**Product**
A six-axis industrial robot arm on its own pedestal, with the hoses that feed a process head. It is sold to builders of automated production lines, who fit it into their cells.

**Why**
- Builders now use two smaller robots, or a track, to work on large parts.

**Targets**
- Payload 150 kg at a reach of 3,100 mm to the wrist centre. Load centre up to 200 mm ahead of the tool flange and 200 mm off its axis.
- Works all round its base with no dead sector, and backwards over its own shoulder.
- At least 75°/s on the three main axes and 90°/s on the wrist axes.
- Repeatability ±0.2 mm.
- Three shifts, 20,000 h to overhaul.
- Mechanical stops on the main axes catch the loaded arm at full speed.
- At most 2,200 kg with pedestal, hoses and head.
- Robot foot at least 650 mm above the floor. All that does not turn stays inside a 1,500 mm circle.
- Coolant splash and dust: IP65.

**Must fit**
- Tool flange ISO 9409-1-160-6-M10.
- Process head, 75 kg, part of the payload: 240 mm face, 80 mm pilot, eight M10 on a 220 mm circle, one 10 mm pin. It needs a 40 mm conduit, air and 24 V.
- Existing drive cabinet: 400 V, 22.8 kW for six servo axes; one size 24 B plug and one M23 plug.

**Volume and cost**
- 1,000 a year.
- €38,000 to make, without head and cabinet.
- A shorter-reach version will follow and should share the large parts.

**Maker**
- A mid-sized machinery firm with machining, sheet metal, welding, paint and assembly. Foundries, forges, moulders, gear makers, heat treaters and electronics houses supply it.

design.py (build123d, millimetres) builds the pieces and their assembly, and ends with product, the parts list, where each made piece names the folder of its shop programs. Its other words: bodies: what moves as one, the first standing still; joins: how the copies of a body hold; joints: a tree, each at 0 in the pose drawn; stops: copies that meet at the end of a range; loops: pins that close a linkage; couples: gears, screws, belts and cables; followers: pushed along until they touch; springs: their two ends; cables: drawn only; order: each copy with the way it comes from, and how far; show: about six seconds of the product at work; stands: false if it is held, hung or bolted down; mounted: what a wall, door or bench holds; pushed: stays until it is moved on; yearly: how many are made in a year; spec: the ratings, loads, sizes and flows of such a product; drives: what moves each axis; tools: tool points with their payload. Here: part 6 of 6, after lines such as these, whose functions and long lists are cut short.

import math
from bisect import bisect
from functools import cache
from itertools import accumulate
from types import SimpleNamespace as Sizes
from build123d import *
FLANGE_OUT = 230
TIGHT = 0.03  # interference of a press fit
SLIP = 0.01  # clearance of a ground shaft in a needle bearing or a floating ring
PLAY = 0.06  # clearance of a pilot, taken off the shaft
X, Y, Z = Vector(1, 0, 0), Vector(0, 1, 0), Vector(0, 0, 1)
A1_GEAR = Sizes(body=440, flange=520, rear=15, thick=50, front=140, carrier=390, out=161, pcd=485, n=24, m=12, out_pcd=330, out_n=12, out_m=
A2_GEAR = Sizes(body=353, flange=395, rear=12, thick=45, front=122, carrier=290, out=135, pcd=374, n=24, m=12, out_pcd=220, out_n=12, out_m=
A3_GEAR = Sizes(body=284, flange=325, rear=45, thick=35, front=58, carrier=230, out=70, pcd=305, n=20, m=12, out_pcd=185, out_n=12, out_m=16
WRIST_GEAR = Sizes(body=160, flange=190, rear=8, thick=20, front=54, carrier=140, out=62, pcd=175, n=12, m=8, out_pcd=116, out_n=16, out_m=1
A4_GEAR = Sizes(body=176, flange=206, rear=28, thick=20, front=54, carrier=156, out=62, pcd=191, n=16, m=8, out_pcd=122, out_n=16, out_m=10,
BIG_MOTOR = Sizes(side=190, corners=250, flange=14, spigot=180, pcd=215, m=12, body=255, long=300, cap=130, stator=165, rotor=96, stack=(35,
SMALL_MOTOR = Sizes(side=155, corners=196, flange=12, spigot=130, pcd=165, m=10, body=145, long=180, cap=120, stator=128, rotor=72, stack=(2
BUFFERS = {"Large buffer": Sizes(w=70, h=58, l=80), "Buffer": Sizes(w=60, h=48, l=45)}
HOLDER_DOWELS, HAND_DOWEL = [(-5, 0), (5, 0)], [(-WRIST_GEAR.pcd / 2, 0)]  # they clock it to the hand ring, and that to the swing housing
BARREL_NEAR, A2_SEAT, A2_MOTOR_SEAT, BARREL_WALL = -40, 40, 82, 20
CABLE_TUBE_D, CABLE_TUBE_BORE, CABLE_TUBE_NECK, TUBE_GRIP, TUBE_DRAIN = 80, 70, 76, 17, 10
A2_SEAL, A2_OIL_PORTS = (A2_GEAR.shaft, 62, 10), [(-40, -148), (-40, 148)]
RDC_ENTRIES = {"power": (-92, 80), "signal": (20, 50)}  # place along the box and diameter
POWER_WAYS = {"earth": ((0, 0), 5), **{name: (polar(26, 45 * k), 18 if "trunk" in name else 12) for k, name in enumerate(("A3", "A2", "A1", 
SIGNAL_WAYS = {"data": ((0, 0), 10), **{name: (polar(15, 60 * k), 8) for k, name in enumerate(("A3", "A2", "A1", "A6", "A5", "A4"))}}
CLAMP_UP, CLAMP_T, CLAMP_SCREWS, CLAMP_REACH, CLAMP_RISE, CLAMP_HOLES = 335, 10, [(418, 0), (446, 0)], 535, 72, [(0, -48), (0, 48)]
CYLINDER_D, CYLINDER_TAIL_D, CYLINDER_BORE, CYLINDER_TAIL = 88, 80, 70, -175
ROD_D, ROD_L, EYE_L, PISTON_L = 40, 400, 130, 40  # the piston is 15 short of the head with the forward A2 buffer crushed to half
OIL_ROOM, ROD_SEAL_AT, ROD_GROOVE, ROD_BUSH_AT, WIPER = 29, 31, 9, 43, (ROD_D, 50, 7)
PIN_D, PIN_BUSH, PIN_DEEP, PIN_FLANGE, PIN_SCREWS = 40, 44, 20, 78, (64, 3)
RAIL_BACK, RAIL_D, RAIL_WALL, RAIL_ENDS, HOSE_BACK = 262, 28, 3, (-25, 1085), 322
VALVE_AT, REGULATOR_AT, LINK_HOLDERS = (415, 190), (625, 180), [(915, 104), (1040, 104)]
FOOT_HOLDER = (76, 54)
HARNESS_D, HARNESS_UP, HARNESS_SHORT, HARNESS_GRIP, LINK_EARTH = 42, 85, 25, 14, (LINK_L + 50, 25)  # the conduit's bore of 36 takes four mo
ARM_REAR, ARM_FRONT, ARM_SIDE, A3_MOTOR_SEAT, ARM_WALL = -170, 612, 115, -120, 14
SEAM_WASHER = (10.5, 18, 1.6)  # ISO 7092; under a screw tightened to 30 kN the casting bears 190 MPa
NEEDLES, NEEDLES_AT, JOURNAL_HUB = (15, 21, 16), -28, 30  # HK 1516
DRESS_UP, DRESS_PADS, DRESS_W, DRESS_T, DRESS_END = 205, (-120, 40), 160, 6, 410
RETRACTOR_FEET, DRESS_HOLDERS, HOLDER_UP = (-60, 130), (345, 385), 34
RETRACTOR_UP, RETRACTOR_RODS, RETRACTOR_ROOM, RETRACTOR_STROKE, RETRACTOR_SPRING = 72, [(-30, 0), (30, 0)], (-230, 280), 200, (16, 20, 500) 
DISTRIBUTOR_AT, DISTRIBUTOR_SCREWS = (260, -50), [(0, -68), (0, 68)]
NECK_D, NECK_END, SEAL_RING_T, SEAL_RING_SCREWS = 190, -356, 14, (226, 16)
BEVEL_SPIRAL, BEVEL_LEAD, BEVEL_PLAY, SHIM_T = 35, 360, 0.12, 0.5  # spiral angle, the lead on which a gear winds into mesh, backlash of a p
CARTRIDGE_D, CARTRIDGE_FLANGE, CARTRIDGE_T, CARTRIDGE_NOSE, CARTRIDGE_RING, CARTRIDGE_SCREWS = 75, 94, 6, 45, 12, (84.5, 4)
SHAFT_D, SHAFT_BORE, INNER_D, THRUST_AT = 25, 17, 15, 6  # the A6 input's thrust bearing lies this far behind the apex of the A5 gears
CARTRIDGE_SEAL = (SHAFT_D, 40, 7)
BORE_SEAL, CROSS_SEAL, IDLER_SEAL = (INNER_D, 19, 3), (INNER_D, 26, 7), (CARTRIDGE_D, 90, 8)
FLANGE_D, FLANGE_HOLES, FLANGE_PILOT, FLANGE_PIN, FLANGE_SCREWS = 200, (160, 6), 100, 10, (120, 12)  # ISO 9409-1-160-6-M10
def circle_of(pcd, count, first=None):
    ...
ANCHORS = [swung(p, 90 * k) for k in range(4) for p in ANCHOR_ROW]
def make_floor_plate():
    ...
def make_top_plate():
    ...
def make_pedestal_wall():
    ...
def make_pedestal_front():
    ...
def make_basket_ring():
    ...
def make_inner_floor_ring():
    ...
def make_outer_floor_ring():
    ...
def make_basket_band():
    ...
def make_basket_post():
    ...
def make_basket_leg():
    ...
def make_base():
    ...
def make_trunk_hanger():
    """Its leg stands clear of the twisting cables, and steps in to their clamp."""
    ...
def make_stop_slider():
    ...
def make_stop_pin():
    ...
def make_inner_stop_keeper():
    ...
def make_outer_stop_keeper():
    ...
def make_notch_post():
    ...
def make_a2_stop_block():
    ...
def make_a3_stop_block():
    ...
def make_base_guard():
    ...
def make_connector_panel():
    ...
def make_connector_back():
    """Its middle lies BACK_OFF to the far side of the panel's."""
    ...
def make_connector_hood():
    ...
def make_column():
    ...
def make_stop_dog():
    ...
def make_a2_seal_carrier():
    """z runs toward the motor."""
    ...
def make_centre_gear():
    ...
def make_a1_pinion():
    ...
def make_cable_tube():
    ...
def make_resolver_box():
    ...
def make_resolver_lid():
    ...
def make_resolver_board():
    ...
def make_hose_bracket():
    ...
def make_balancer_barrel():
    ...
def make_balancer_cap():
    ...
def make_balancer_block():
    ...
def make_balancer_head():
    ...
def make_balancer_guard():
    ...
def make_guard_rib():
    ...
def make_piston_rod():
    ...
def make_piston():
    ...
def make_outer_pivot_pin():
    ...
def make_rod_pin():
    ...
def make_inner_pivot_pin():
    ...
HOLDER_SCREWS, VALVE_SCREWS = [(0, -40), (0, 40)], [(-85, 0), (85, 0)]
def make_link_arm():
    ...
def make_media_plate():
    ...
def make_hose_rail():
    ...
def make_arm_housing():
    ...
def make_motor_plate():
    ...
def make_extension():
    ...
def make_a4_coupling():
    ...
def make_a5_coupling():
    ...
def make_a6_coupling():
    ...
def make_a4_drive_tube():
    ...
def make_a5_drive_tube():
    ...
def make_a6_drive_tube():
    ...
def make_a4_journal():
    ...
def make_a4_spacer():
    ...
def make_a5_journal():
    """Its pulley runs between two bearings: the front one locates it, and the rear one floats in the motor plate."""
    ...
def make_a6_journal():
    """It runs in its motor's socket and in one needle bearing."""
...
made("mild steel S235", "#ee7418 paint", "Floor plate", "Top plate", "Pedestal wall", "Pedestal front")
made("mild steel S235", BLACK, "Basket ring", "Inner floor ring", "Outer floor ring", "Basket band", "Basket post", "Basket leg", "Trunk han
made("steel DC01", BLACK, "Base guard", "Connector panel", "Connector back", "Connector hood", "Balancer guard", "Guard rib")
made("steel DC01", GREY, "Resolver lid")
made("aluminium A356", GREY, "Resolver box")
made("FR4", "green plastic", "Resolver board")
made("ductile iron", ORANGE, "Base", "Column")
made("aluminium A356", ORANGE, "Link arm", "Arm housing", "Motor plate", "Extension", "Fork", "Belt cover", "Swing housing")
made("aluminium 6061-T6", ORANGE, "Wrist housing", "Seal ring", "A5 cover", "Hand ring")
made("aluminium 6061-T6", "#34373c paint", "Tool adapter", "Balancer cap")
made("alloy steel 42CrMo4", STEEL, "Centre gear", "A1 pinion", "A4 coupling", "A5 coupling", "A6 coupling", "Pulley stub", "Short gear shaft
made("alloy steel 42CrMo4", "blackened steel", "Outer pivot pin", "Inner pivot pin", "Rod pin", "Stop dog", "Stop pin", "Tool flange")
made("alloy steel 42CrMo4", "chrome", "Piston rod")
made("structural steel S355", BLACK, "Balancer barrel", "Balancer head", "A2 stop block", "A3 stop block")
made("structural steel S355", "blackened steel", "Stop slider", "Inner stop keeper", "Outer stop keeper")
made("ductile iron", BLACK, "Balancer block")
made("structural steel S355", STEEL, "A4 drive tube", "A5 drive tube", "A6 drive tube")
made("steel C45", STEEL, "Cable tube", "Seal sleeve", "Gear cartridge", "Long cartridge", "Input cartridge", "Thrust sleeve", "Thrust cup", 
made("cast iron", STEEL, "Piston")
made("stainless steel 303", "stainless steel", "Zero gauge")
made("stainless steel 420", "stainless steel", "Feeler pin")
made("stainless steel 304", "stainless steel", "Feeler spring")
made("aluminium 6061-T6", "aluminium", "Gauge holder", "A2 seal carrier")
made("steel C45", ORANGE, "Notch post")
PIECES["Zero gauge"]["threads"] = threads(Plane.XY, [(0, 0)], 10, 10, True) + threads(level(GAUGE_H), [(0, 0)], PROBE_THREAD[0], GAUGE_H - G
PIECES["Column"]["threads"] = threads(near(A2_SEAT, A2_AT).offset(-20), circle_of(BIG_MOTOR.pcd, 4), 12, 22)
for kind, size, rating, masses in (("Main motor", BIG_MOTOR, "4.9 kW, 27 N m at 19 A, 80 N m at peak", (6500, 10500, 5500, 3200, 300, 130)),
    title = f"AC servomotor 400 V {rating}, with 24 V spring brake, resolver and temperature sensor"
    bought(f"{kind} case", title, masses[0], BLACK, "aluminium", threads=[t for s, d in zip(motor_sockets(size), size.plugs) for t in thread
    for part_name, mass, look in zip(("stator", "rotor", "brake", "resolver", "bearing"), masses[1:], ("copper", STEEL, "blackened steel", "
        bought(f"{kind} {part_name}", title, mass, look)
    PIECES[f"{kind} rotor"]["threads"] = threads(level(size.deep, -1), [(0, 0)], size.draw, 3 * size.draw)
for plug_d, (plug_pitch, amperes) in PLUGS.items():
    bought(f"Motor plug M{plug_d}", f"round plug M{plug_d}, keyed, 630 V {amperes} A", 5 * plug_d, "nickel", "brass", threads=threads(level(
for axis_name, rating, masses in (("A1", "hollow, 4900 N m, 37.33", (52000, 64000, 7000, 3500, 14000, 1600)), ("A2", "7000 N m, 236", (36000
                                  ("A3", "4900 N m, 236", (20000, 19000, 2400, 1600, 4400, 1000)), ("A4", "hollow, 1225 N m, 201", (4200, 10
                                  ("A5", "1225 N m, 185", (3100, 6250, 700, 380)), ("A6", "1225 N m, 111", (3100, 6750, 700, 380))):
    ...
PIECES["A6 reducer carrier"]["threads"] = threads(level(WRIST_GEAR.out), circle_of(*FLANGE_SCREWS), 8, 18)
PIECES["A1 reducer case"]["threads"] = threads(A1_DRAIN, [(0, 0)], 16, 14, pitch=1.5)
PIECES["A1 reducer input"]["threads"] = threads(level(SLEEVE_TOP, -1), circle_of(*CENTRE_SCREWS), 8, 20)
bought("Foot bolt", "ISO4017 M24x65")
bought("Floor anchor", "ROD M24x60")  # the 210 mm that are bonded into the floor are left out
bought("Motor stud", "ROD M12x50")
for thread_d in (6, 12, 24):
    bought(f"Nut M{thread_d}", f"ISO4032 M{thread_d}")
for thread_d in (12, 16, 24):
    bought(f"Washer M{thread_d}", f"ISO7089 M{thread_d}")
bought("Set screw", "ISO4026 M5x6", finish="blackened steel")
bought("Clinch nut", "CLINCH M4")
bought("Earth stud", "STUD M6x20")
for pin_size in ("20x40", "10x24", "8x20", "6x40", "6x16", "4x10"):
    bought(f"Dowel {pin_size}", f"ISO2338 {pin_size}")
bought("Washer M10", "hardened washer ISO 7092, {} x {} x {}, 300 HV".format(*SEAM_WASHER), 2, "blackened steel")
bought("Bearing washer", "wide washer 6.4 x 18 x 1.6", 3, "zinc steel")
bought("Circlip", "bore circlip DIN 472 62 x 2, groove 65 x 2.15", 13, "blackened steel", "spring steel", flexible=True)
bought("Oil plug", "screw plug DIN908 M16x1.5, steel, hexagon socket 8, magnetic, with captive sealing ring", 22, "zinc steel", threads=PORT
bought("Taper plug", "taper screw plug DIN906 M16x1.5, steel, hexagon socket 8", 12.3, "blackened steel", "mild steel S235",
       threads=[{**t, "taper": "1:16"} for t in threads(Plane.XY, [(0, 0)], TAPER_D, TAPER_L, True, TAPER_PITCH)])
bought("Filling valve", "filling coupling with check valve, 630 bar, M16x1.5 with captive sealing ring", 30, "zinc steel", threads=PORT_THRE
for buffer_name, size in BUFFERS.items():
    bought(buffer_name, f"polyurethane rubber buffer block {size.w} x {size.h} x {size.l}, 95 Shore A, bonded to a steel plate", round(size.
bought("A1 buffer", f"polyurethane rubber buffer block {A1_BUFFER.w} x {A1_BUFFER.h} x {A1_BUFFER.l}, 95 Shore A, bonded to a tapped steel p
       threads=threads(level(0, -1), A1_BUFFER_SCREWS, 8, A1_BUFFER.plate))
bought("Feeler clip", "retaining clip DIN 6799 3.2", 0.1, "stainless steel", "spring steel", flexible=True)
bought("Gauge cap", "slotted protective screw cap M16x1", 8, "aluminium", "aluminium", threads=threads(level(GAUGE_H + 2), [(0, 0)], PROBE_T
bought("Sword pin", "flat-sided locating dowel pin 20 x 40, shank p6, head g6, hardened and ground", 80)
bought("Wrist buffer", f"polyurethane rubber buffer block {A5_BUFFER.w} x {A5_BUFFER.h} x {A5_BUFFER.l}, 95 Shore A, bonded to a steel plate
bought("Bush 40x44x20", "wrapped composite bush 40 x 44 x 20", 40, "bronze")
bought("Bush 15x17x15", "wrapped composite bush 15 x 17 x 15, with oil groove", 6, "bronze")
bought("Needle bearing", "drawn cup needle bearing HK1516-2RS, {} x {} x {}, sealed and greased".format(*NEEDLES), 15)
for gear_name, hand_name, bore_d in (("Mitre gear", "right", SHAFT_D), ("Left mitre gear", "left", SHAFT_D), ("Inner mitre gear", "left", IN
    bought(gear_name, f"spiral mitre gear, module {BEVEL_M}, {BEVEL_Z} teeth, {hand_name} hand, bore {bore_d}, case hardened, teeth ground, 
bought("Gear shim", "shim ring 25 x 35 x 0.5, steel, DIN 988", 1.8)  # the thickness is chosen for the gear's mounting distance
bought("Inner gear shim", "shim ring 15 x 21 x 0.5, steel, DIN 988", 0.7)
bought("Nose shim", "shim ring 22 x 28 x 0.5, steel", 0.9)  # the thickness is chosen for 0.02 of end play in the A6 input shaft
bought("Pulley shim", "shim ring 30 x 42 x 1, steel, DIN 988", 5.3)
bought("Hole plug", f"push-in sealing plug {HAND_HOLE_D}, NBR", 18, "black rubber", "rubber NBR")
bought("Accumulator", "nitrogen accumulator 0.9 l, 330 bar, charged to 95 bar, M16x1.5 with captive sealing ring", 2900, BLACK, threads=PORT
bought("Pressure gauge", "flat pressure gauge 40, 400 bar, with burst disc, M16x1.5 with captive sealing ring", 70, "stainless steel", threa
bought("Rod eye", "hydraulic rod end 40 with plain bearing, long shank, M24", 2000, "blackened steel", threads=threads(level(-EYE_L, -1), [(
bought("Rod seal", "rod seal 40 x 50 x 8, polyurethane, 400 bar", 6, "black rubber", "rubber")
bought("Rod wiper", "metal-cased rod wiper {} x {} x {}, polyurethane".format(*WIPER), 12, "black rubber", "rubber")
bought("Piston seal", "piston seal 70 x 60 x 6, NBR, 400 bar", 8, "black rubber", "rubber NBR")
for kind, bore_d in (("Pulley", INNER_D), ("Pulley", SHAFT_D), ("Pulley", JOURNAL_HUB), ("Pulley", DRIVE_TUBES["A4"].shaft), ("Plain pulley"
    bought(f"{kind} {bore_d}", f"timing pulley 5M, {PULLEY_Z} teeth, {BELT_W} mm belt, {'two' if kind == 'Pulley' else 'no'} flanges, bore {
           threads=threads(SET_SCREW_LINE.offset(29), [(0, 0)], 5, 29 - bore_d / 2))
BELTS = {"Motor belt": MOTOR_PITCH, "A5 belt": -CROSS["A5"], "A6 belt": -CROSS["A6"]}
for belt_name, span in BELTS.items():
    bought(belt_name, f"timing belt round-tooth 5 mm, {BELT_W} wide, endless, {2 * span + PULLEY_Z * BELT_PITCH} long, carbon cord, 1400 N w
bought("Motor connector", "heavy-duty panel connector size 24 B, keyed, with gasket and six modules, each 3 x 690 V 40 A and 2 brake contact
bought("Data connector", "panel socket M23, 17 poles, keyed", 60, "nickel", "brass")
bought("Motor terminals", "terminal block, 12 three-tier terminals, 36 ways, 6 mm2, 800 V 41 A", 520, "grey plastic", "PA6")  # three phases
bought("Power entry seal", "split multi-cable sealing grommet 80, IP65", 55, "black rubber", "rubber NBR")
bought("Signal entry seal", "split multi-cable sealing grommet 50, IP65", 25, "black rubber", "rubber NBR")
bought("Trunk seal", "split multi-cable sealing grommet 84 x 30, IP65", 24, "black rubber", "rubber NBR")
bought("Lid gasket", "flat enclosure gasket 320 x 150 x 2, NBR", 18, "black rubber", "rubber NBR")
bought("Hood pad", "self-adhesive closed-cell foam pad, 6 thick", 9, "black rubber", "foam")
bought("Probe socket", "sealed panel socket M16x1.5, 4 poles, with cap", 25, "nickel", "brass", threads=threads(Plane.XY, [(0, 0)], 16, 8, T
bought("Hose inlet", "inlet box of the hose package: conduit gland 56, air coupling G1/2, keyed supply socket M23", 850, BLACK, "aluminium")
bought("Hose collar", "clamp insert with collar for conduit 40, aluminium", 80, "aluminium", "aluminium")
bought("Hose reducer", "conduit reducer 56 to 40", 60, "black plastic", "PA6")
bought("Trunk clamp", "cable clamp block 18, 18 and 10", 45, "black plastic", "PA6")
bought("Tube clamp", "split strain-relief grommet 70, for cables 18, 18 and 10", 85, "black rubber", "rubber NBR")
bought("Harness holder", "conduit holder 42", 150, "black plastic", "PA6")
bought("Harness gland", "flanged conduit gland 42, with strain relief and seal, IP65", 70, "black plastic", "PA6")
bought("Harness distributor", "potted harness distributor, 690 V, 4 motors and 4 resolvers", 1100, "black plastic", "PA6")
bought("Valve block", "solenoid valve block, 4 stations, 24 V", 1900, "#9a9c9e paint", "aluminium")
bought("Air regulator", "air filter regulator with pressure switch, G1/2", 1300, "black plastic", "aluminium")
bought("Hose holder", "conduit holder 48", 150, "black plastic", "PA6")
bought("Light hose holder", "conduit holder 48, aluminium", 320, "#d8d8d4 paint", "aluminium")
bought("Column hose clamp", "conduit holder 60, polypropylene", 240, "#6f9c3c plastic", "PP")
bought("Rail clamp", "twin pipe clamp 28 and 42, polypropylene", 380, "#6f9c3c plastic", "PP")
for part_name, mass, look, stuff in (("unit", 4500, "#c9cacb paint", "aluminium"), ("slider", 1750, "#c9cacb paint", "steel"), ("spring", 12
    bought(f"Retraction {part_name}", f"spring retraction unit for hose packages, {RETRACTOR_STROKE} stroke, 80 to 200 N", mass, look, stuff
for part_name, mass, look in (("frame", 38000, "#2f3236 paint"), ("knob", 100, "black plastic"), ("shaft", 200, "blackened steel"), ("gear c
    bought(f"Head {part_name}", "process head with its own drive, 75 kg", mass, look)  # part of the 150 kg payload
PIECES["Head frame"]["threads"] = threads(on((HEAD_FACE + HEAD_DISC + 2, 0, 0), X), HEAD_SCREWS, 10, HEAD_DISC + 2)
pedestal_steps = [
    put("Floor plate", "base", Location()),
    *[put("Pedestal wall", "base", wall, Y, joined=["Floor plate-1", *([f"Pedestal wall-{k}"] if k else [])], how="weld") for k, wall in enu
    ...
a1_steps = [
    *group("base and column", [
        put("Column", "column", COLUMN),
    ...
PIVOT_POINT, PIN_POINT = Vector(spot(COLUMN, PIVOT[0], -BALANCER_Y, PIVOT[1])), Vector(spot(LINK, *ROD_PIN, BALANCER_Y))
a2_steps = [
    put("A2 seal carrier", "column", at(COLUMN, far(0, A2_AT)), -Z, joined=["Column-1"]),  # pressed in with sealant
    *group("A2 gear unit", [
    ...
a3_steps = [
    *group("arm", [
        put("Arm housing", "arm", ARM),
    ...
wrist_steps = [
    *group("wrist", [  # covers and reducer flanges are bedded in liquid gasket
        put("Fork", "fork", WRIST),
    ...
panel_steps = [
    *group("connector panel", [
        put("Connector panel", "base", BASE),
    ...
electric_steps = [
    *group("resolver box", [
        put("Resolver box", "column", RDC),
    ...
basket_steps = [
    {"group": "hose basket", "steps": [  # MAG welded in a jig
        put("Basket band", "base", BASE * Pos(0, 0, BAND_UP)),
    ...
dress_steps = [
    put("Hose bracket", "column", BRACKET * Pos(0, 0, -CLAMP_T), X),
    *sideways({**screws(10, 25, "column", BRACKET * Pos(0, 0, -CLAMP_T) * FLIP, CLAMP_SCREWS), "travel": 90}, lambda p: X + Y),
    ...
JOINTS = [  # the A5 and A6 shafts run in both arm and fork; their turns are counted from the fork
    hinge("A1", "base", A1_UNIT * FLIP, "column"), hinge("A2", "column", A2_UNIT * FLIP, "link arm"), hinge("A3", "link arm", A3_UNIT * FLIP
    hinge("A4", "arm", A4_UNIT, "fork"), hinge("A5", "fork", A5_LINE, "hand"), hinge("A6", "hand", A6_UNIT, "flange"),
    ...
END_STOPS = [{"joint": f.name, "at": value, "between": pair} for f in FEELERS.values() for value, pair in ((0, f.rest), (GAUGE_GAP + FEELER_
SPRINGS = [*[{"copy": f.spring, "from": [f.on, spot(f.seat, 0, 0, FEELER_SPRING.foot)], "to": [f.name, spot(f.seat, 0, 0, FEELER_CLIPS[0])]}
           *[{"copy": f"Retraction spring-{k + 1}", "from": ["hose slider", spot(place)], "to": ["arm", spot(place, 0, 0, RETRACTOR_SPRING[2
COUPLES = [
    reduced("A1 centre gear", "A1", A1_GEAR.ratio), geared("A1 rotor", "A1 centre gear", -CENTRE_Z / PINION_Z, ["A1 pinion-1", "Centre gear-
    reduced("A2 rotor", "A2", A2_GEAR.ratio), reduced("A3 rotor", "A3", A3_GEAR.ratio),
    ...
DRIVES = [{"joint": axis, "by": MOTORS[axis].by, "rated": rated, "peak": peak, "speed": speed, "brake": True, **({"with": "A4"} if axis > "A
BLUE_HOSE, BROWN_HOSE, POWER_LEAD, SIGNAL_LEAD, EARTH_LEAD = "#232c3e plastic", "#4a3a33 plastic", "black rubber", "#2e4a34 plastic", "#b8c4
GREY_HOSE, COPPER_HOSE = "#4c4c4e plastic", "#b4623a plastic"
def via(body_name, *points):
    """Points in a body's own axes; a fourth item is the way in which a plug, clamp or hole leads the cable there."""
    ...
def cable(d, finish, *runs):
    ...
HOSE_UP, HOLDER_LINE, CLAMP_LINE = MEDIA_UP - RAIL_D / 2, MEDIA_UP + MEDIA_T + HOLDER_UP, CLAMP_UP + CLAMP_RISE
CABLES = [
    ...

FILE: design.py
    cable(22, GREY_HOSE, via("link arm", (FOOT_HOLDER[0] + 20, FOOT_HOLDER[1] + 8, HOLDER_LINE, X + Y * 0.4), (205, 160, HOLDER_LINE), (VALVE_AT[0] - 75, VALVE_AT[1] + 20, HOLDER_LINE, X))),
    cable(8, GREY_HOSE, via("link arm", (FOOT_HOLDER[0] + 20, FOOT_HOLDER[1] - 10, HOLDER_LINE, X), (320, 22, HOLDER_LINE - 10), (440, 40, HOLDER_LINE - 10), (REGULATOR_AT[0] - 70, REGULATOR_AT[1] - 25, HOLDER_LINE, X + Y))),
    cable(40, BROWN_HOSE,  # over the elbow, whose arch feeds the retraction unit, through a hanging loop that lets A4 and A6 wind it up, and round the process head
          via("link arm", (RAIL_ENDS[0] - 7, HOSE_BACK, HOSE_UP, X), (RAIL_ENDS[0] + 50, HOSE_BACK, HOSE_UP, X), (400, 348, HOSE_UP), (RAIL_ENDS[1] - 50, HOSE_BACK, HOSE_UP, X), (RAIL_ENDS[1] + 21, HOSE_BACK, HOSE_UP, X), (1296, 242, 315), (1412, 105, 300), (1450, -55, 265)),
          via("arm", (90, 250, 185), (240, 238, 45)), via("hose slider", *[(DRESS_HOLDERS[1] + s * 28, DRESS_UP + DRESS_T + HOLDER_UP, 0, X) for s in (-1, 1)]),
          via("arm", (720, 145, -60), (880, 30, -135), (1150, -105, -195), (1375, -170, -230), (1565, -290, -255), (1685, -385, -415), (1590, -325, -545)),
          via("hand", (-110, 510, -35), (55, 360, 20)), via("flange", (210, 195, 135), (*HEAD_HOSE_CLAMP.origin, HEAD_HOSE_CLAMP.z_dir), (500, 95, 212), (660, 95, 158), (755, 90, 48), (772, 62, -75), (706, 25, -178, -X - Z * 0.6))),
    cable(44, BLUE_HOSE,  # air and signals, from the regulator to the head, with a like loop
          via("link arm", (REGULATOR_AT[0] + 70, REGULATOR_AT[1] - 15, HOLDER_LINE - 6, X), (LINK_HOLDERS[0][0] - 28, LINK_HOLDERS[0][1], HOLDER_LINE, X), (LINK_HOLDERS[1][0] + 28, LINK_HOLDERS[1][1], HOLDER_LINE, X), (1205, -5, 395)),
          via("arm", (122, 95, 392), (140, 180, 295), (180, 182, 155), (DRESS_HOLDERS[0] - 28, DRESS_UP - HOLDER_UP, 0, X), (DRESS_HOLDERS[0] + 28, DRESS_UP - HOLDER_UP, 0, X), (620, 128, -20), (770, 30, -135), (930, -75, -200),
              (1170, -110, -260), (1380, -165, -300), (1555, -260, -325), (1655, -355, -485), (1555, -290, -625)),
          via("hand", (-90, 585, -55), (95, 395, -45)), via("flange", (270, 205, -25), (HEAD_MID - 75, 150, -25, X))),
    *[cable(16, COPPER_HOSE, via("flange", (700, y, 95, X - Z), (745 + y / 2, y, -35), (700, y, -128, -X - Z))) for y in (-5, 20)],  # the head's own leads
    cable(8, BLUE_HOSE, via("link arm", (VALVE_AT[0] + 75, VALVE_AT[1] + 15, HOLDER_LINE, X), (REGULATOR_AT[0] - 70, REGULATOR_AT[1] + 20, HOLDER_LINE, X)))]


def copies(piece, shape):
    return [place * shape for place in PLACES[piece]]


if __name__ == "__main__":
    assembly = Compound(children=[
        *copies("Floor plate", make_floor_plate()),  # Floor plate
        *copies("Pedestal wall", make_pedestal_wall()),  # Pedestal wall
        *copies("Top plate", make_top_plate()),  # Top plate
        *copies("Floor anchor", stud(24, -60, 0)),  # Floor anchor
        *copies("Washer M24", plain_ring(25, 44, 4)),  # Washer M24
        *copies("Nut M24", hexagon_part(24, 36, 21.5)),  # Nut M24
        *copies("Dowel 20x40", dowel(20, 40)),  # Dowel 20x40
        *copies("Column", make_column()),  # Column
        *copies("Cable tube", make_cable_tube()),  # Cable tube
        *copies("A1 reducer case", reducer_case(A1_GEAR, True)),  # A1 reducer case
        *copies("A1 reducer carrier", reducer_carrier(A1_GEAR, [(A1_GEAR.shaft + 0.04, 114), (CABLE_TUBE_D + 12, A1_GEAR.out - 13), (100, A1_GEAR.out)])),  # A1 reducer carrier
        *copies("A1 reducer input", make_a1_reducer_input()),  # A1 reducer input
        *copies("A1 main bearing", main_bearing(A1_GEAR)),  # A1 main bearing
        *copies("A1 lobed disc", lobed_disc(A1_GEAR)),  # A1 lobed disc
        *copies("A1 reducer crank", reducer_crank(A1_GEAR)),  # A1 reducer crank
        *copies("O-ring 434x3", o_ring(440)),  # O-ring 434x3
        *copies("Centre gear", make_centre_gear()),  # Centre gear
        *copies("Screw M8x40", socket_screw(8, 40)),  # Screw M8x40
        *copies("Screw M12x65", socket_screw(12, 65)),  # Screw M12x65
        *copies("Shaft seal 80x100x10", lip_seal(80, 100, 10)),  # Shaft seal 80x100x10
        *copies("Stop dog", make_stop_dog()),  # Stop dog
        *copies("Base", make_base()),  # Base
        *copies("Screw M16x60", socket_screw(16, 60)),  # Screw M16x60
        *copies("Foot bolt", hexagon_part(24, 36, 15, 65)),  # Foot bolt
        *copies("A1 pinion", make_a1_pinion()),  # A1 pinion
        *copies("Key 8x7x32", parallel_key(8)),  # Key 8x7x32
        *copies("Main motor case", motor_case(BIG_MOTOR)),  # Main motor case
        *copies("Main motor stator", motor_stator(BIG_MOTOR)),  # Main motor stator
        *copies("Main motor rotor", motor_rotor(BIG_MOTOR)),  # Main motor rotor
        *copies("Main motor brake", motor_brake(BIG_MOTOR)),  # Main motor brake
        *copies("Main motor resolver", motor_resolver(BIG_MOTOR)),  # Main motor resolver
        *copies("Main motor bearing", motor_bearing(BIG_MOTOR)),  # Main motor bearing
        *copies("Motor plug M23", round_plug(23)),  # Motor plug M23
        *copies("Motor plug M40", round_plug(40)),  # Motor plug M40
        *copies("Screw M12x35", socket_screw(12, 35)),  # Screw M12x35
        *copies("Zero gauge", make_zero_gauge()),  # Zero gauge
        *copies("Oil plug", make_oil_plug()),  # Oil plug
        *copies("A2 reducer case", reducer_case(A2_GEAR, True)),  # A2 reducer case
        *copies("A2 reducer carrier", closed_carrier(A2_GEAR)),  # A2 reducer carrier
        *copies("A2 reducer input", input_shaft(A2_GEAR, A2_SEAT - A2_MOTOR_SEAT)),  # A2 reducer input
        *copies("A2 main bearing", main_bearing(A2_GEAR)),  # A2 main bearing
        *copies("A2 lobed disc", lobed_disc(A2_GEAR)),  # A2 lobed disc
        *copies("A2 reducer crank", reducer_crank(A2_GEAR)),  # A2 reducer crank
        *copies("O-ring 347x3", o_ring(353)),  # O-ring 347x3
        *copies("Buffer", buffer_block(BUFFERS["Buffer"])),  # Buffer
        *copies("Inner pivot pin", make_inner_pivot_pin()),  # Inner pivot pin
        *copies("Link arm", make_link_arm()),  # Link arm
        *copies("Screw M16x65", socket_screw(16, 65)),  # Screw M16x65
        *copies("Balancer block", make_balancer_block()),  # Balancer block
        *copies("Bush 40x44x20", plain_ring(PIN_D, PIN_BUSH + TIGHT, PIN_DEEP)),  # Bush 40x44x20
        *copies("Balancer barrel", make_balancer_barrel()),  # Balancer barrel
        *copies("O-ring 82x3", o_ring(88)),  # O-ring 82x3
        *copies("Balancer cap", make_balancer_cap()),  # Balancer cap
        *copies("Piston rod", make_piston_rod()),  # Piston rod
        *copies("Piston", make_piston()),  # Piston

        *copies("Piston seal", plain_ring(CYLINDER_BORE - 10, CYLINDER_BORE + 1.4, 6)),  # Piston seal
        *copies("Balancer head", make_balancer_head()),  # Balancer head
        *copies("Rod seal", lip_seal(ROD_D - 1.4, ROD_D + 10, 8)),  # Rod seal
        *copies("Accumulator", make_accumulator()),  # Accumulator
        *copies("Pressure gauge", make_pressure_gauge()),  # Pressure gauge
        *copies("Screw M12x300", socket_screw(12, 300)),  # Screw M12x300
        *copies("Balancer guard", make_balancer_guard()),  # Balancer guard
        *copies("Screw M6x12", socket_screw(6, 12)),  # Screw M6x12
        *copies("Rod eye", make_rod_eye()),  # Rod eye
        *copies("Outer pivot pin", make_outer_pivot_pin()),  # Outer pivot pin
        *copies("Screw M6x20", socket_screw(6, 20)),  # Screw M6x20
        *copies("Rod pin", make_rod_pin()),  # Rod pin
        *copies("Arm housing", make_arm_housing()),  # Arm housing
        *copies("A4 journal", make_a4_journal()),  # A4 journal
        *copies("Bearing 6009 inner ring", bearing_ring("6009", False)),  # Bearing 6009 inner ring
        *copies("Bearing 6009 outer ring", bearing_ring("6009", True)),  # Bearing 6009 outer ring
        *copies("Pulley 45", pulley(45, 6)),  # Pulley 45
        *copies("Bearing 6805 inner ring", bearing_ring("6805", False)),  # Bearing 6805 inner ring
        *copies("Bearing 6805 outer ring", bearing_ring("6805", True)),  # Bearing 6805 outer ring
        *copies("A5 journal", make_a5_journal()),  # A5 journal
        *copies("Pulley 25", pulley(25, 6)),  # Pulley 25
        *copies("Bush 15x17x15", plain_ring(INNER_D + PLAY, SHAFT_BORE + TIGHT, 15)),  # Bush 15x17x15
        *copies("A6 journal", make_a6_journal()),  # A6 journal
        *copies("Bearing washer", plain_ring(6.4, 18, 1.6)),  # Bearing washer
        *copies("Motor plate", make_motor_plate()),  # Motor plate
        *copies("Screw M8x25", socket_screw(8, 25)),  # Screw M8x25
        *copies("Pulley stub", make_pulley_stub()),  # Pulley stub
        *copies("Wrist motor case", motor_case(SMALL_MOTOR)),  # Wrist motor case
        *copies("Wrist motor stator", motor_stator(SMALL_MOTOR)),  # Wrist motor stator
        *copies("Wrist motor rotor", motor_rotor(SMALL_MOTOR)),  # Wrist motor rotor
        *copies("Wrist motor brake", motor_brake(SMALL_MOTOR)),  # Wrist motor brake
        *copies("Wrist motor resolver", motor_resolver(SMALL_MOTOR)),  # Wrist motor resolver
        *copies("Wrist motor bearing", motor_bearing(SMALL_MOTOR)),  # Wrist motor bearing
        *copies("Motor belt", toothed_belt(BELTS["Motor belt"])),  # Motor belt
        *copies("Screw M10x30", socket_screw(10, 30)),  # Screw M10x30
        *copies("Shaft seal 35x52x7", lip_seal(35, 52, 7)),  # Shaft seal 35x52x7
        *copies("A3 reducer case", reducer_case(A3_GEAR, True)),  # A3 reducer case
        *copies("A3 reducer carrier", closed_carrier(A3_GEAR)),  # A3 reducer carrier
        *copies("A3 reducer input", input_shaft(A3_GEAR, A3_MOTOR_SEAT - ARM_SIDE)),  # A3 reducer input
        *copies("A3 main bearing", main_bearing(A3_GEAR)),  # A3 main bearing
        *copies("A3 lobed disc", lobed_disc(A3_GEAR)),  # A3 lobed disc
        *copies("A3 reducer crank", reducer_crank(A3_GEAR)),  # A3 reducer crank
        *copies("O-ring 278x3", o_ring(284)),  # O-ring 278x3
        *copies("Screw M12x60", socket_screw(12, 60)),  # Screw M12x60
        *copies("Screw M16x55", socket_screw(16, 55)),  # Screw M16x55
        *copies("Extension", make_extension()),  # Extension
        *copies("A6 drive tube", make_a6_drive_tube()),  # A6 drive tube
        *copies("A5 drive tube", make_a5_drive_tube()),  # A5 drive tube
        *copies("A4 drive tube", make_a4_drive_tube()),  # A4 drive tube
        *copies("Fork", make_fork()),  # Fork
        *copies("Wrist buffer", make_wrist_buffer()),  # Wrist buffer
        *copies("A5 input sleeve", make_a5_input_sleeve()),  # A5 input sleeve
        *copies("Bearing 6305 inner ring", bearing_ring("6305", False)),  # Bearing 6305 inner ring
        *copies("Bearing 6305 outer ring", bearing_ring("6305", True)),  # Bearing 6305 outer ring
        *copies("Input cartridge", make_input_cartridge()),  # Input cartridge
        *copies("Circlip", make_circlip()),  # Circlip
        *copies("Shaft seal 25x40x7", lip_seal(*CARTRIDGE_SEAL)),  # Shaft seal 25x40x7
        *copies("Mitre gear", mitre_gear(SHAFT_D, 6, 1)),  # Mitre gear
        *copies("A6 input shaft", make_a6_input_shaft()),  # A6 input shaft
        *copies("Inner mitre gear", mitre_gear(INNER_D, 5, -1)),  # Inner mitre gear
        *copies("Thrust sleeve", make_thrust_sleeve()),  # Thrust sleeve
        *copies("Bearing 6902 inner ring", bearing_ring("6902", False)),  # Bearing 6902 inner ring
        *copies("Bearing 6902 outer ring", bearing_ring("6902", True)),  # Bearing 6902 outer ring
        *copies("A4 reducer case", reducer_case(A4_GEAR, False)),  # A4 reducer case
        *copies("A4 reducer carrier", reducer_carrier(A4_GEAR, through=True)),  # A4 reducer carrier
        *copies("A4 reducer input", make_a4_reducer_input()),  # A4 reducer input
        *copies("A4 main bearing", main_bearing(A4_GEAR)),  # A4 main bearing
        *copies("Wrist housing", make_wrist_housing()),  # Wrist housing
        *copies("Screw M8x35", socket_screw(8, 35)),  # Screw M8x35
        *copies("Seal ring", make_seal_ring()),  # Seal ring
        *copies("Screw M6x25", socket_screw(6, 25)),  # Screw M6x25
        *copies("Shaft seal 190x210x12", lip_seal(NECK_D, NECK_D + 20, 12)),  # Shaft seal 190x210x12
        *copies("Screw M10x70", socket_screw(10, 70)),  # Screw M10x70
        *copies("Long gear shaft", make_long_gear_shaft()),  # Long gear shaft
        *copies("Gear cartridge", make_gear_cartridge()),  # Gear cartridge
        *copies("Screw M5x16", socket_screw(5, 16)),  # Screw M5x16
        *copies("Short gear shaft", make_short_gear_shaft()),  # Short gear shaft
        *copies("Swing housing", make_swing_housing()),  # Swing housing
        *copies("Bearing 61815 inner ring", bearing_ring("61815", False)),  # Bearing 61815 inner ring
        *copies("Bearing 61815 outer ring", bearing_ring("61815", True)),  # Bearing 61815 outer ring
        *copies("A6 gear shaft", make_a6_gear_shaft()),  # A6 gear shaft
        *copies("A6 reducer case", reducer_case(WRIST_GEAR, False, HAND_DOWEL)),  # A6 reducer case
        *copies("A6 reducer carrier", reducer_carrier(WRIST_GEAR, holes=circle_of(*FLANGE_SCREWS), m=8)),  # A6 reducer carrier
        *copies("A6 reducer input", wrist_reducer_input("A6")),  # A6 reducer input
        *copies("A6 main bearing", main_bearing(WRIST_GEAR)),  # A6 main bearing
        *copies("Hand ring", make_hand_ring()),  # Hand ring
        *copies("Screw M8x45", socket_screw(8, 45)),  # Screw M8x45
        *copies("Tool flange", make_tool_flange()),  # Tool flange
        *copies("A5 reducer case", reducer_case(WRIST_GEAR, False)),  # A5 reducer case
        *copies("A5 reducer carrier", reducer_carrier(WRIST_GEAR, through=True)),  # A5 reducer carrier
        *copies("A5 reducer input", wrist_reducer_input("A5")),  # A5 reducer input
        *copies("A5 main bearing", main_bearing(WRIST_GEAR)),  # A5 main bearing
        *copies("A5 cross shaft", make_a5_cross_shaft()),  # A5 cross shaft
        *copies("A5 cover", make_a5_cover()),  # A5 cover
        *copies("Screw M8x50", socket_screw(8, 50)),  # Screw M8x50
        *copies("A6 belt", toothed_belt(BELTS["A6 belt"])),  # A6 belt
        *copies("Pulley 15", pulley(15, 5)),  # Pulley 15
        *copies("A5 belt", toothed_belt(BELTS["A5 belt"])),  # A5 belt
        *copies("Dowel 6x16", dowel(6, 16)),  # Dowel 6x16
        *copies("Belt cover", make_belt_cover()),  # Belt cover
        *copies("Screw M10x80", socket_screw(10, 80)),  # Screw M10x80
        *copies("Connector panel", make_connector_panel()),  # Connector panel
        *copies("Motor connector", make_motor_connector()),  # Motor connector
        *copies("Data connector", make_data_connector()),  # Data connector
        *copies("Screw M4x10", socket_screw(4, 10)),  # Screw M4x10
        *copies("Connector hood", make_connector_hood()),  # Connector hood
        *copies("Base guard", make_base_guard()),  # Base guard
        *copies("Resolver box", make_resolver_box()),  # Resolver box
        *copies("Resolver board", make_resolver_board()),  # Resolver board
        *copies("Motor terminals", make_motor_terminals()),  # Motor terminals
        *copies("Resolver lid", make_resolver_lid()),  # Resolver lid
        *copies("Harness distributor", boxed_unit(116, 150, 62, [(y, x) for x, y in DISTRIBUTOR_SCREWS], 4)),  # Harness distributor
        *copies("Screw M6x16", socket_screw(6, 16)),  # Screw M6x16
        *copies("Basket band", make_basket_band()),  # Basket band
        *copies("Basket leg", make_basket_leg()),  # Basket leg
        *copies("Basket post", make_basket_post()),  # Basket post
        *copies("Basket ring", make_basket_ring()),  # Basket ring
        *copies("Screw M10x25", socket_screw(10, 25)),  # Screw M10x25
        *copies("Hose bracket", make_hose_bracket()),  # Hose bracket
        *copies("Column hose clamp", hose_holder(60, CLAMP_RISE, CLAMP_HOLES)),  # Column hose clamp
        *copies("Media plate", make_media_plate()),  # Media plate
        *copies("Hose rail", make_hose_rail()),  # Hose rail
        *copies("Rail clamp", make_rail_clamp()),  # Rail clamp
        *copies("Screw M10x20", socket_screw(10, 20)),  # Screw M10x20
        *copies("Valve block", boxed_unit(150, 96, 62, VALVE_SCREWS, 4)),  # Valve block
        *copies("Air regulator", boxed_unit(140, 80, 52, VALVE_SCREWS, 2)),  # Air regulator
        *copies("Light hose holder", hose_holder(48, HOLDER_UP, HOLDER_SCREWS)),  # Light hose holder
        *copies("Dress plate", make_dress_plate()),  # Dress plate
        *copies("Hose holder", hose_holder(48, HOLDER_UP, HOLDER_SCREWS)),  # Hose holder
        *copies("Retraction unit", make_retraction_unit()),  # Retraction unit
        *copies("Dowel 10x24", dowel(10, 24)),  # Dowel 10x24
        *copies("Idler shaft", make_idler_shaft()),  # Idler shaft
        *copies("A5 tension hub", make_a5_tension_hub()),  # A5 tension hub
        *copies("A6 tension hub", make_a6_tension_hub()),  # A6 tension hub
        *copies("Shaft seal 35x62x10", lip_seal(*A2_SEAL)),  # Shaft seal 35x62x10
        *copies("Shaft seal 15x26x7", lip_seal(*CROSS_SEAL)),  # Shaft seal 15x26x7
        *copies("Shaft seal 75x90x8", lip_seal(*IDLER_SEAL)),  # Shaft seal 75x90x8
        *copies("O-ring 19x3", o_ring(24)),  # O-ring 19x3
        *copies("O-ring 69x3", o_ring(CARTRIDGE_D)),  # O-ring 69x3
        *copies("Taper plug", make_taper_plug()),  # Taper plug
        *copies("Filling valve", make_filling_valve()),  # Filling valve
        *copies("Motor stud", stud(12, -50, 0)),  # Motor stud
        *copies("Washer M12", plain_ring(13, 24, 2.5)),  # Washer M12
        *copies("Nut M12", hexagon_part(12, 18, 10.8)),  # Nut M12
        *copies("Washer M16", plain_ring(17, 30, 3)),  # Washer M16
        *copies("Screw M6x40", socket_screw(6, 40)),  # Screw M6x40
        *copies("Screw M8x140", socket_screw(8, 140)),  # Screw M8x140
        *copies("Set screw", make_set_screw()),  # Set screw
        *copies("Clinch nut", make_clinch_nut()),  # Clinch nut
        *copies("Earth stud", stud(6, 0, 20)),  # Earth stud
        *copies("Nut M6", hexagon_part(6, 10, 5.2)),  # Nut M6
        *copies("Trunk clamp", make_trunk_clamp()),  # Trunk clamp
        *copies("Trunk hanger", make_trunk_hanger()),  # Trunk hanger
        *copies("Tube clamp", make_tube_clamp()),  # Tube clamp
        *copies("Harness holder", hose_holder(HARNESS_D, HARNESS_UP, HOLDER_SCREWS, HARNESS_GRIP)),  # Harness holder
        *copies("Tool adapter", make_tool_adapter()),  # Tool adapter
        *copies("Head frame", make_head_frame()),  # Head frame
        *copies("Head gear case", make_head_gear_case()),  # Head gear case
        *copies("Head wheel", make_head_wheel()),  # Head wheel
        *copies("Head guard", make_head_guard()),  # Head guard
        *copies("Key 6x4x20", parallel_key(6)),  # Key 6x4x20
        *copies("Key 5x5x20", parallel_key(5)),  # Key 5x5x20
        *copies("Bearing NATR25 inner ring", bearing_ring("NATR25", False)),  # Bearing NATR25 inner ring
        *copies("Bearing NATR25 outer ring", bearing_ring("NATR25", True)),  # Bearing NATR25 outer ring
        *copies("Screw M6x45", socket_screw(6, 45)),  # Screw M6x45
        *copies("Screw M6x75", socket_screw(6, 75)),  # Screw M6x75
        *copies("Screw M5x120", socket_screw(5, 120)),  # Screw M5x120
        *copies("Left mitre gear", mitre_gear(SHAFT_D, 6, -1)),  # Left mitre gear
        *copies("Gear shim", plain_ring(SHAFT_D + 0.1, 35, SHIM_T)),  # Gear shim
        *copies("Inner gear shim", plain_ring(INNER_D + 0.1, 21, SHIM_T)),  # Inner gear shim
        *copies("Needle bearing", plain_ring(NEEDLES[0] + SLIP, NEEDLES[1] + TIGHT, NEEDLES[2])),  # Needle bearing
        *copies("Pulley 30", pulley(JOURNAL_HUB, 6)),  # Pulley 30
        *copies("Plain pulley 25", pulley(25, 6, 0)),  # Plain pulley 25
        *copies("Hole plug", make_hole_plug()),  # Hole plug
        *copies("Shaft seal 15x19x3", lip_seal(*BORE_SEAL)),  # Shaft seal 15x19x3
        *copies("A4 coupling", make_a4_coupling()),  # A4 coupling
        *copies("A5 coupling", make_a5_coupling()),  # A5 coupling
        *copies("A6 coupling", make_a6_coupling()),  # A6 coupling
        *copies("Screw M10x40", socket_screw(10, 40)),  # Screw M10x40
        *copies("Washer M10", plain_ring(*SEAM_WASHER)),  # Washer M10
        *copies("Screw M10x45", socket_screw(10, 45)),  # Screw M10x45
        *copies("Rod wiper", lip_seal(WIPER[0] - 0.6, *WIPER[1:])),  # Rod wiper
        *copies("Large buffer", buffer_block(BUFFERS["Large buffer"])),  # Large buffer
        *copies("Screw M8x20", socket_screw(8, 20)),  # Screw M8x20
        *copies("Screw M6x30", socket_screw(6, 30)),  # Screw M6x30
        *copies("A2 stop block", make_a2_stop_block()),  # A2 stop block
        *copies("A3 stop block", make_a3_stop_block()),  # A3 stop block
        *copies("Notch post", make_notch_post()),  # Notch post
        *copies("Feeler pin", make_feeler_pin()),  # Feeler pin
        *copies("Feeler spring", make_feeler_spring()),  # Feeler spring
        *copies("Feeler clip", make_feeler_clip()),  # Feeler clip
        *copies("Gauge cap", make_gauge_cap()),  # Gauge cap
        *copies("Gauge holder", make_gauge_holder()),  # Gauge holder
        *copies("Seal sleeve", make_seal_sleeve()),  # Seal sleeve
        *copies("Sword pin", make_sword_pin()),  # Sword pin
        *copies("Connector back", make_connector_back()),  # Connector back
        *copies("Hood pad", make_hood_pad()),  # Hood pad
        *copies("Hose inlet", make_hose_inlet()),  # Hose inlet
        *copies("Hose reducer", make_hose_reducer()),  # Hose reducer
        *copies("Lid gasket", make_lid_gasket()),  # Lid gasket
        *copies("Probe socket", make_probe_socket()),  # Probe socket
        *copies("Retraction slider", make_retraction_slider()),  # Retraction slider
        *copies("Screw M3x8", socket_screw(3, 8)),  # Screw M3x8
        *copies("Screw M4x16", socket_screw(4, 16)),  # Screw M4x16
        *copies("Power entry seal", entry_seal(RDC_ENTRIES["power"][1], POWER_WAYS)),  # Power entry seal
        *copies("Signal entry seal", entry_seal(RDC_ENTRIES["signal"][1], SIGNAL_WAYS)),  # Signal entry seal
        *copies("Trunk seal", make_trunk_seal()),  # Trunk seal
        *copies("Retraction spring", plain_ring(*RETRACTOR_SPRING)),  # Retraction spring
        *copies("Pedestal front", make_pedestal_front()),  # Pedestal front
        *copies("Screw M16x25", socket_screw(16, 25)),  # Screw M16x25
        *copies("Screw M16x20", socket_screw(16, 20)),  # Screw M16x20
        *copies("Guard rib", make_guard_rib()),  # Guard rib
        *copies("Head knob", make_head_knob()),  # Head knob
        *copies("Head shaft", make_head_shaft()),  # Head shaft
        *copies("Stop slider", make_stop_slider()),  # Stop slider
        *copies("Stop pin", make_stop_pin()),  # Stop pin
        *copies("Inner stop keeper", make_inner_stop_keeper()),  # Inner stop keeper
        *copies("Outer stop keeper", make_outer_stop_keeper()),  # Outer stop keeper
        *copies("A1 buffer", make_a1_buffer()),  # A1 buffer
        *copies("A2 seal carrier", make_a2_seal_carrier()),  # A2 seal carrier
        *copies("Harness gland", make_harness_gland()),  # Harness gland
        *copies("Inner floor ring", make_inner_floor_ring()),  # Inner floor ring
        *copies("Outer floor ring", make_outer_floor_ring()),  # Outer floor ring
        *copies("Long cartridge", make_long_cartridge()),  # Long cartridge
        *copies("Thrust cup", make_thrust_cup()),  # Thrust cup
        *copies("A4 spacer", make_a4_spacer()),  # A4 spacer
        *copies("Screw M8x70", socket_screw(8, 70)),  # Screw M8x70
        *copies("Screw M10x35", socket_screw(10, 35)),  # Screw M10x35
        *copies("Screw M5x12", socket_screw(5, 12)),  # Screw M5x12
        *copies("Nose shim", plain_ring(22, 27.9, SHIM_T)),  # Nose shim
        *copies("Pulley shim", plain_ring(JOURNAL_HUB + 0.1, 42, 1)),  # Pulley shim
        *copies("Bearing 6006 inner ring", bearing_ring("6006", False)),  # Bearing 6006 inner ring
        *copies("Bearing 6006 outer ring", bearing_ring("6006", True)),  # Bearing 6006 outer ring
        *copies("Bearing 6302 inner ring", bearing_ring("6302", False)),  # Bearing 6302 inner ring
        *copies("Bearing 6302 outer ring", bearing_ring("6302", True)),  # Bearing 6302 outer ring
        *copies("Bearing 7202 inner ring", bearing_ring("7202", False)),  # Bearing 7202 inner ring
        *copies("Bearing 7202 outer ring", bearing_ring("7202", True)),  # Bearing 7202 outer ring
        *copies("Dowel 8x20", dowel(8, 20)),  # Dowel 8x20
        *copies("Dowel 6x40", dowel(6, 40)),  # Dowel 6x40
        *copies("Hose collar", make_hose_collar()),  # Hose collar
        *copies("Dowel 4x10", dowel(4, 10)),  # Dowel 4x10
    ])

product = {
    "name": "Six-axis industrial robot arm, 150 kg at 3100 mm, on a pedestal",
    "yearly": 1000,
    "pieces": PIECES,
    "bodies": BODIES,
    "joins": JOINS,
    "joints": JOINTS,
    "stops": END_STOPS,
    "springs": SPRINGS,
    "couples": COUPLES,
    "loops": [{"between": ["rod", "link arm"], "at": list(PIN_POINT), "axis": way(LINK)}],
    "followers": [{"joint": "trailing stop", "between": ["Stop pin-1", "Stop dog-1"], "pushed": True}],
    "drives": DRIVES,
    "tools": [{"on": "Tool flange-1", "at": spot(HAND, FLANGE_OUT, 0, 0), "payload_kg": 150}],
    "cables": CABLES,
    "order": pedestal_steps + a1_steps + panel_steps + basket_steps + a2_steps + a3_steps + wrist_steps + electric_steps + dress_steps,
    "stands": False,
    "mounted": ["Floor plate-1", *[f"Floor anchor-{k + 1}" for k in range(len(ANCHORS))]],
    "show": [
        {"move": {"A2": -25, "A3": -20, "A5": 45}, "seconds": 1.2},
        {"move": {"A1": -70, "A2": 15, "A3": -35, "A4": 40, "A5": 70, "A6": -40}, "seconds": 1.6},
        {"move": {"A1": -70, "A2": 28, "A3": -70, "A4": 0, "A5": 132, "A6": 90}, "seconds": 1.2},
        {"move": {"A1": -35, "A2": 28, "A3": -70, "A5": 132, "A6": 55}, "seconds": 1, "steady": True},
        {"move": {"A1": 0, "A2": 0, "A3": 0, "A4": 0, "A5": 0, "A6": 0}, "seconds": 1.6}],
    # 1285 kg for the arm; pedestal, basket, hose package and head are estimated at 650 kg
    "spec": {"grams": 1935000, "volts": 400, "watts": 22800, "mates": [["Tool flange-1", "PCD 160"]],
             "loads": [{"on": "Tool flange-1", "newtons": 1470, "way": [0, 0, -1], "at": spot(HAND, FLANGE_OUT, 0, 0)}, {"in": "Balancer barrel-1", "bar": 195}]},  # 160 bar at rest with the link arm level, 195 after a fast stroke
}
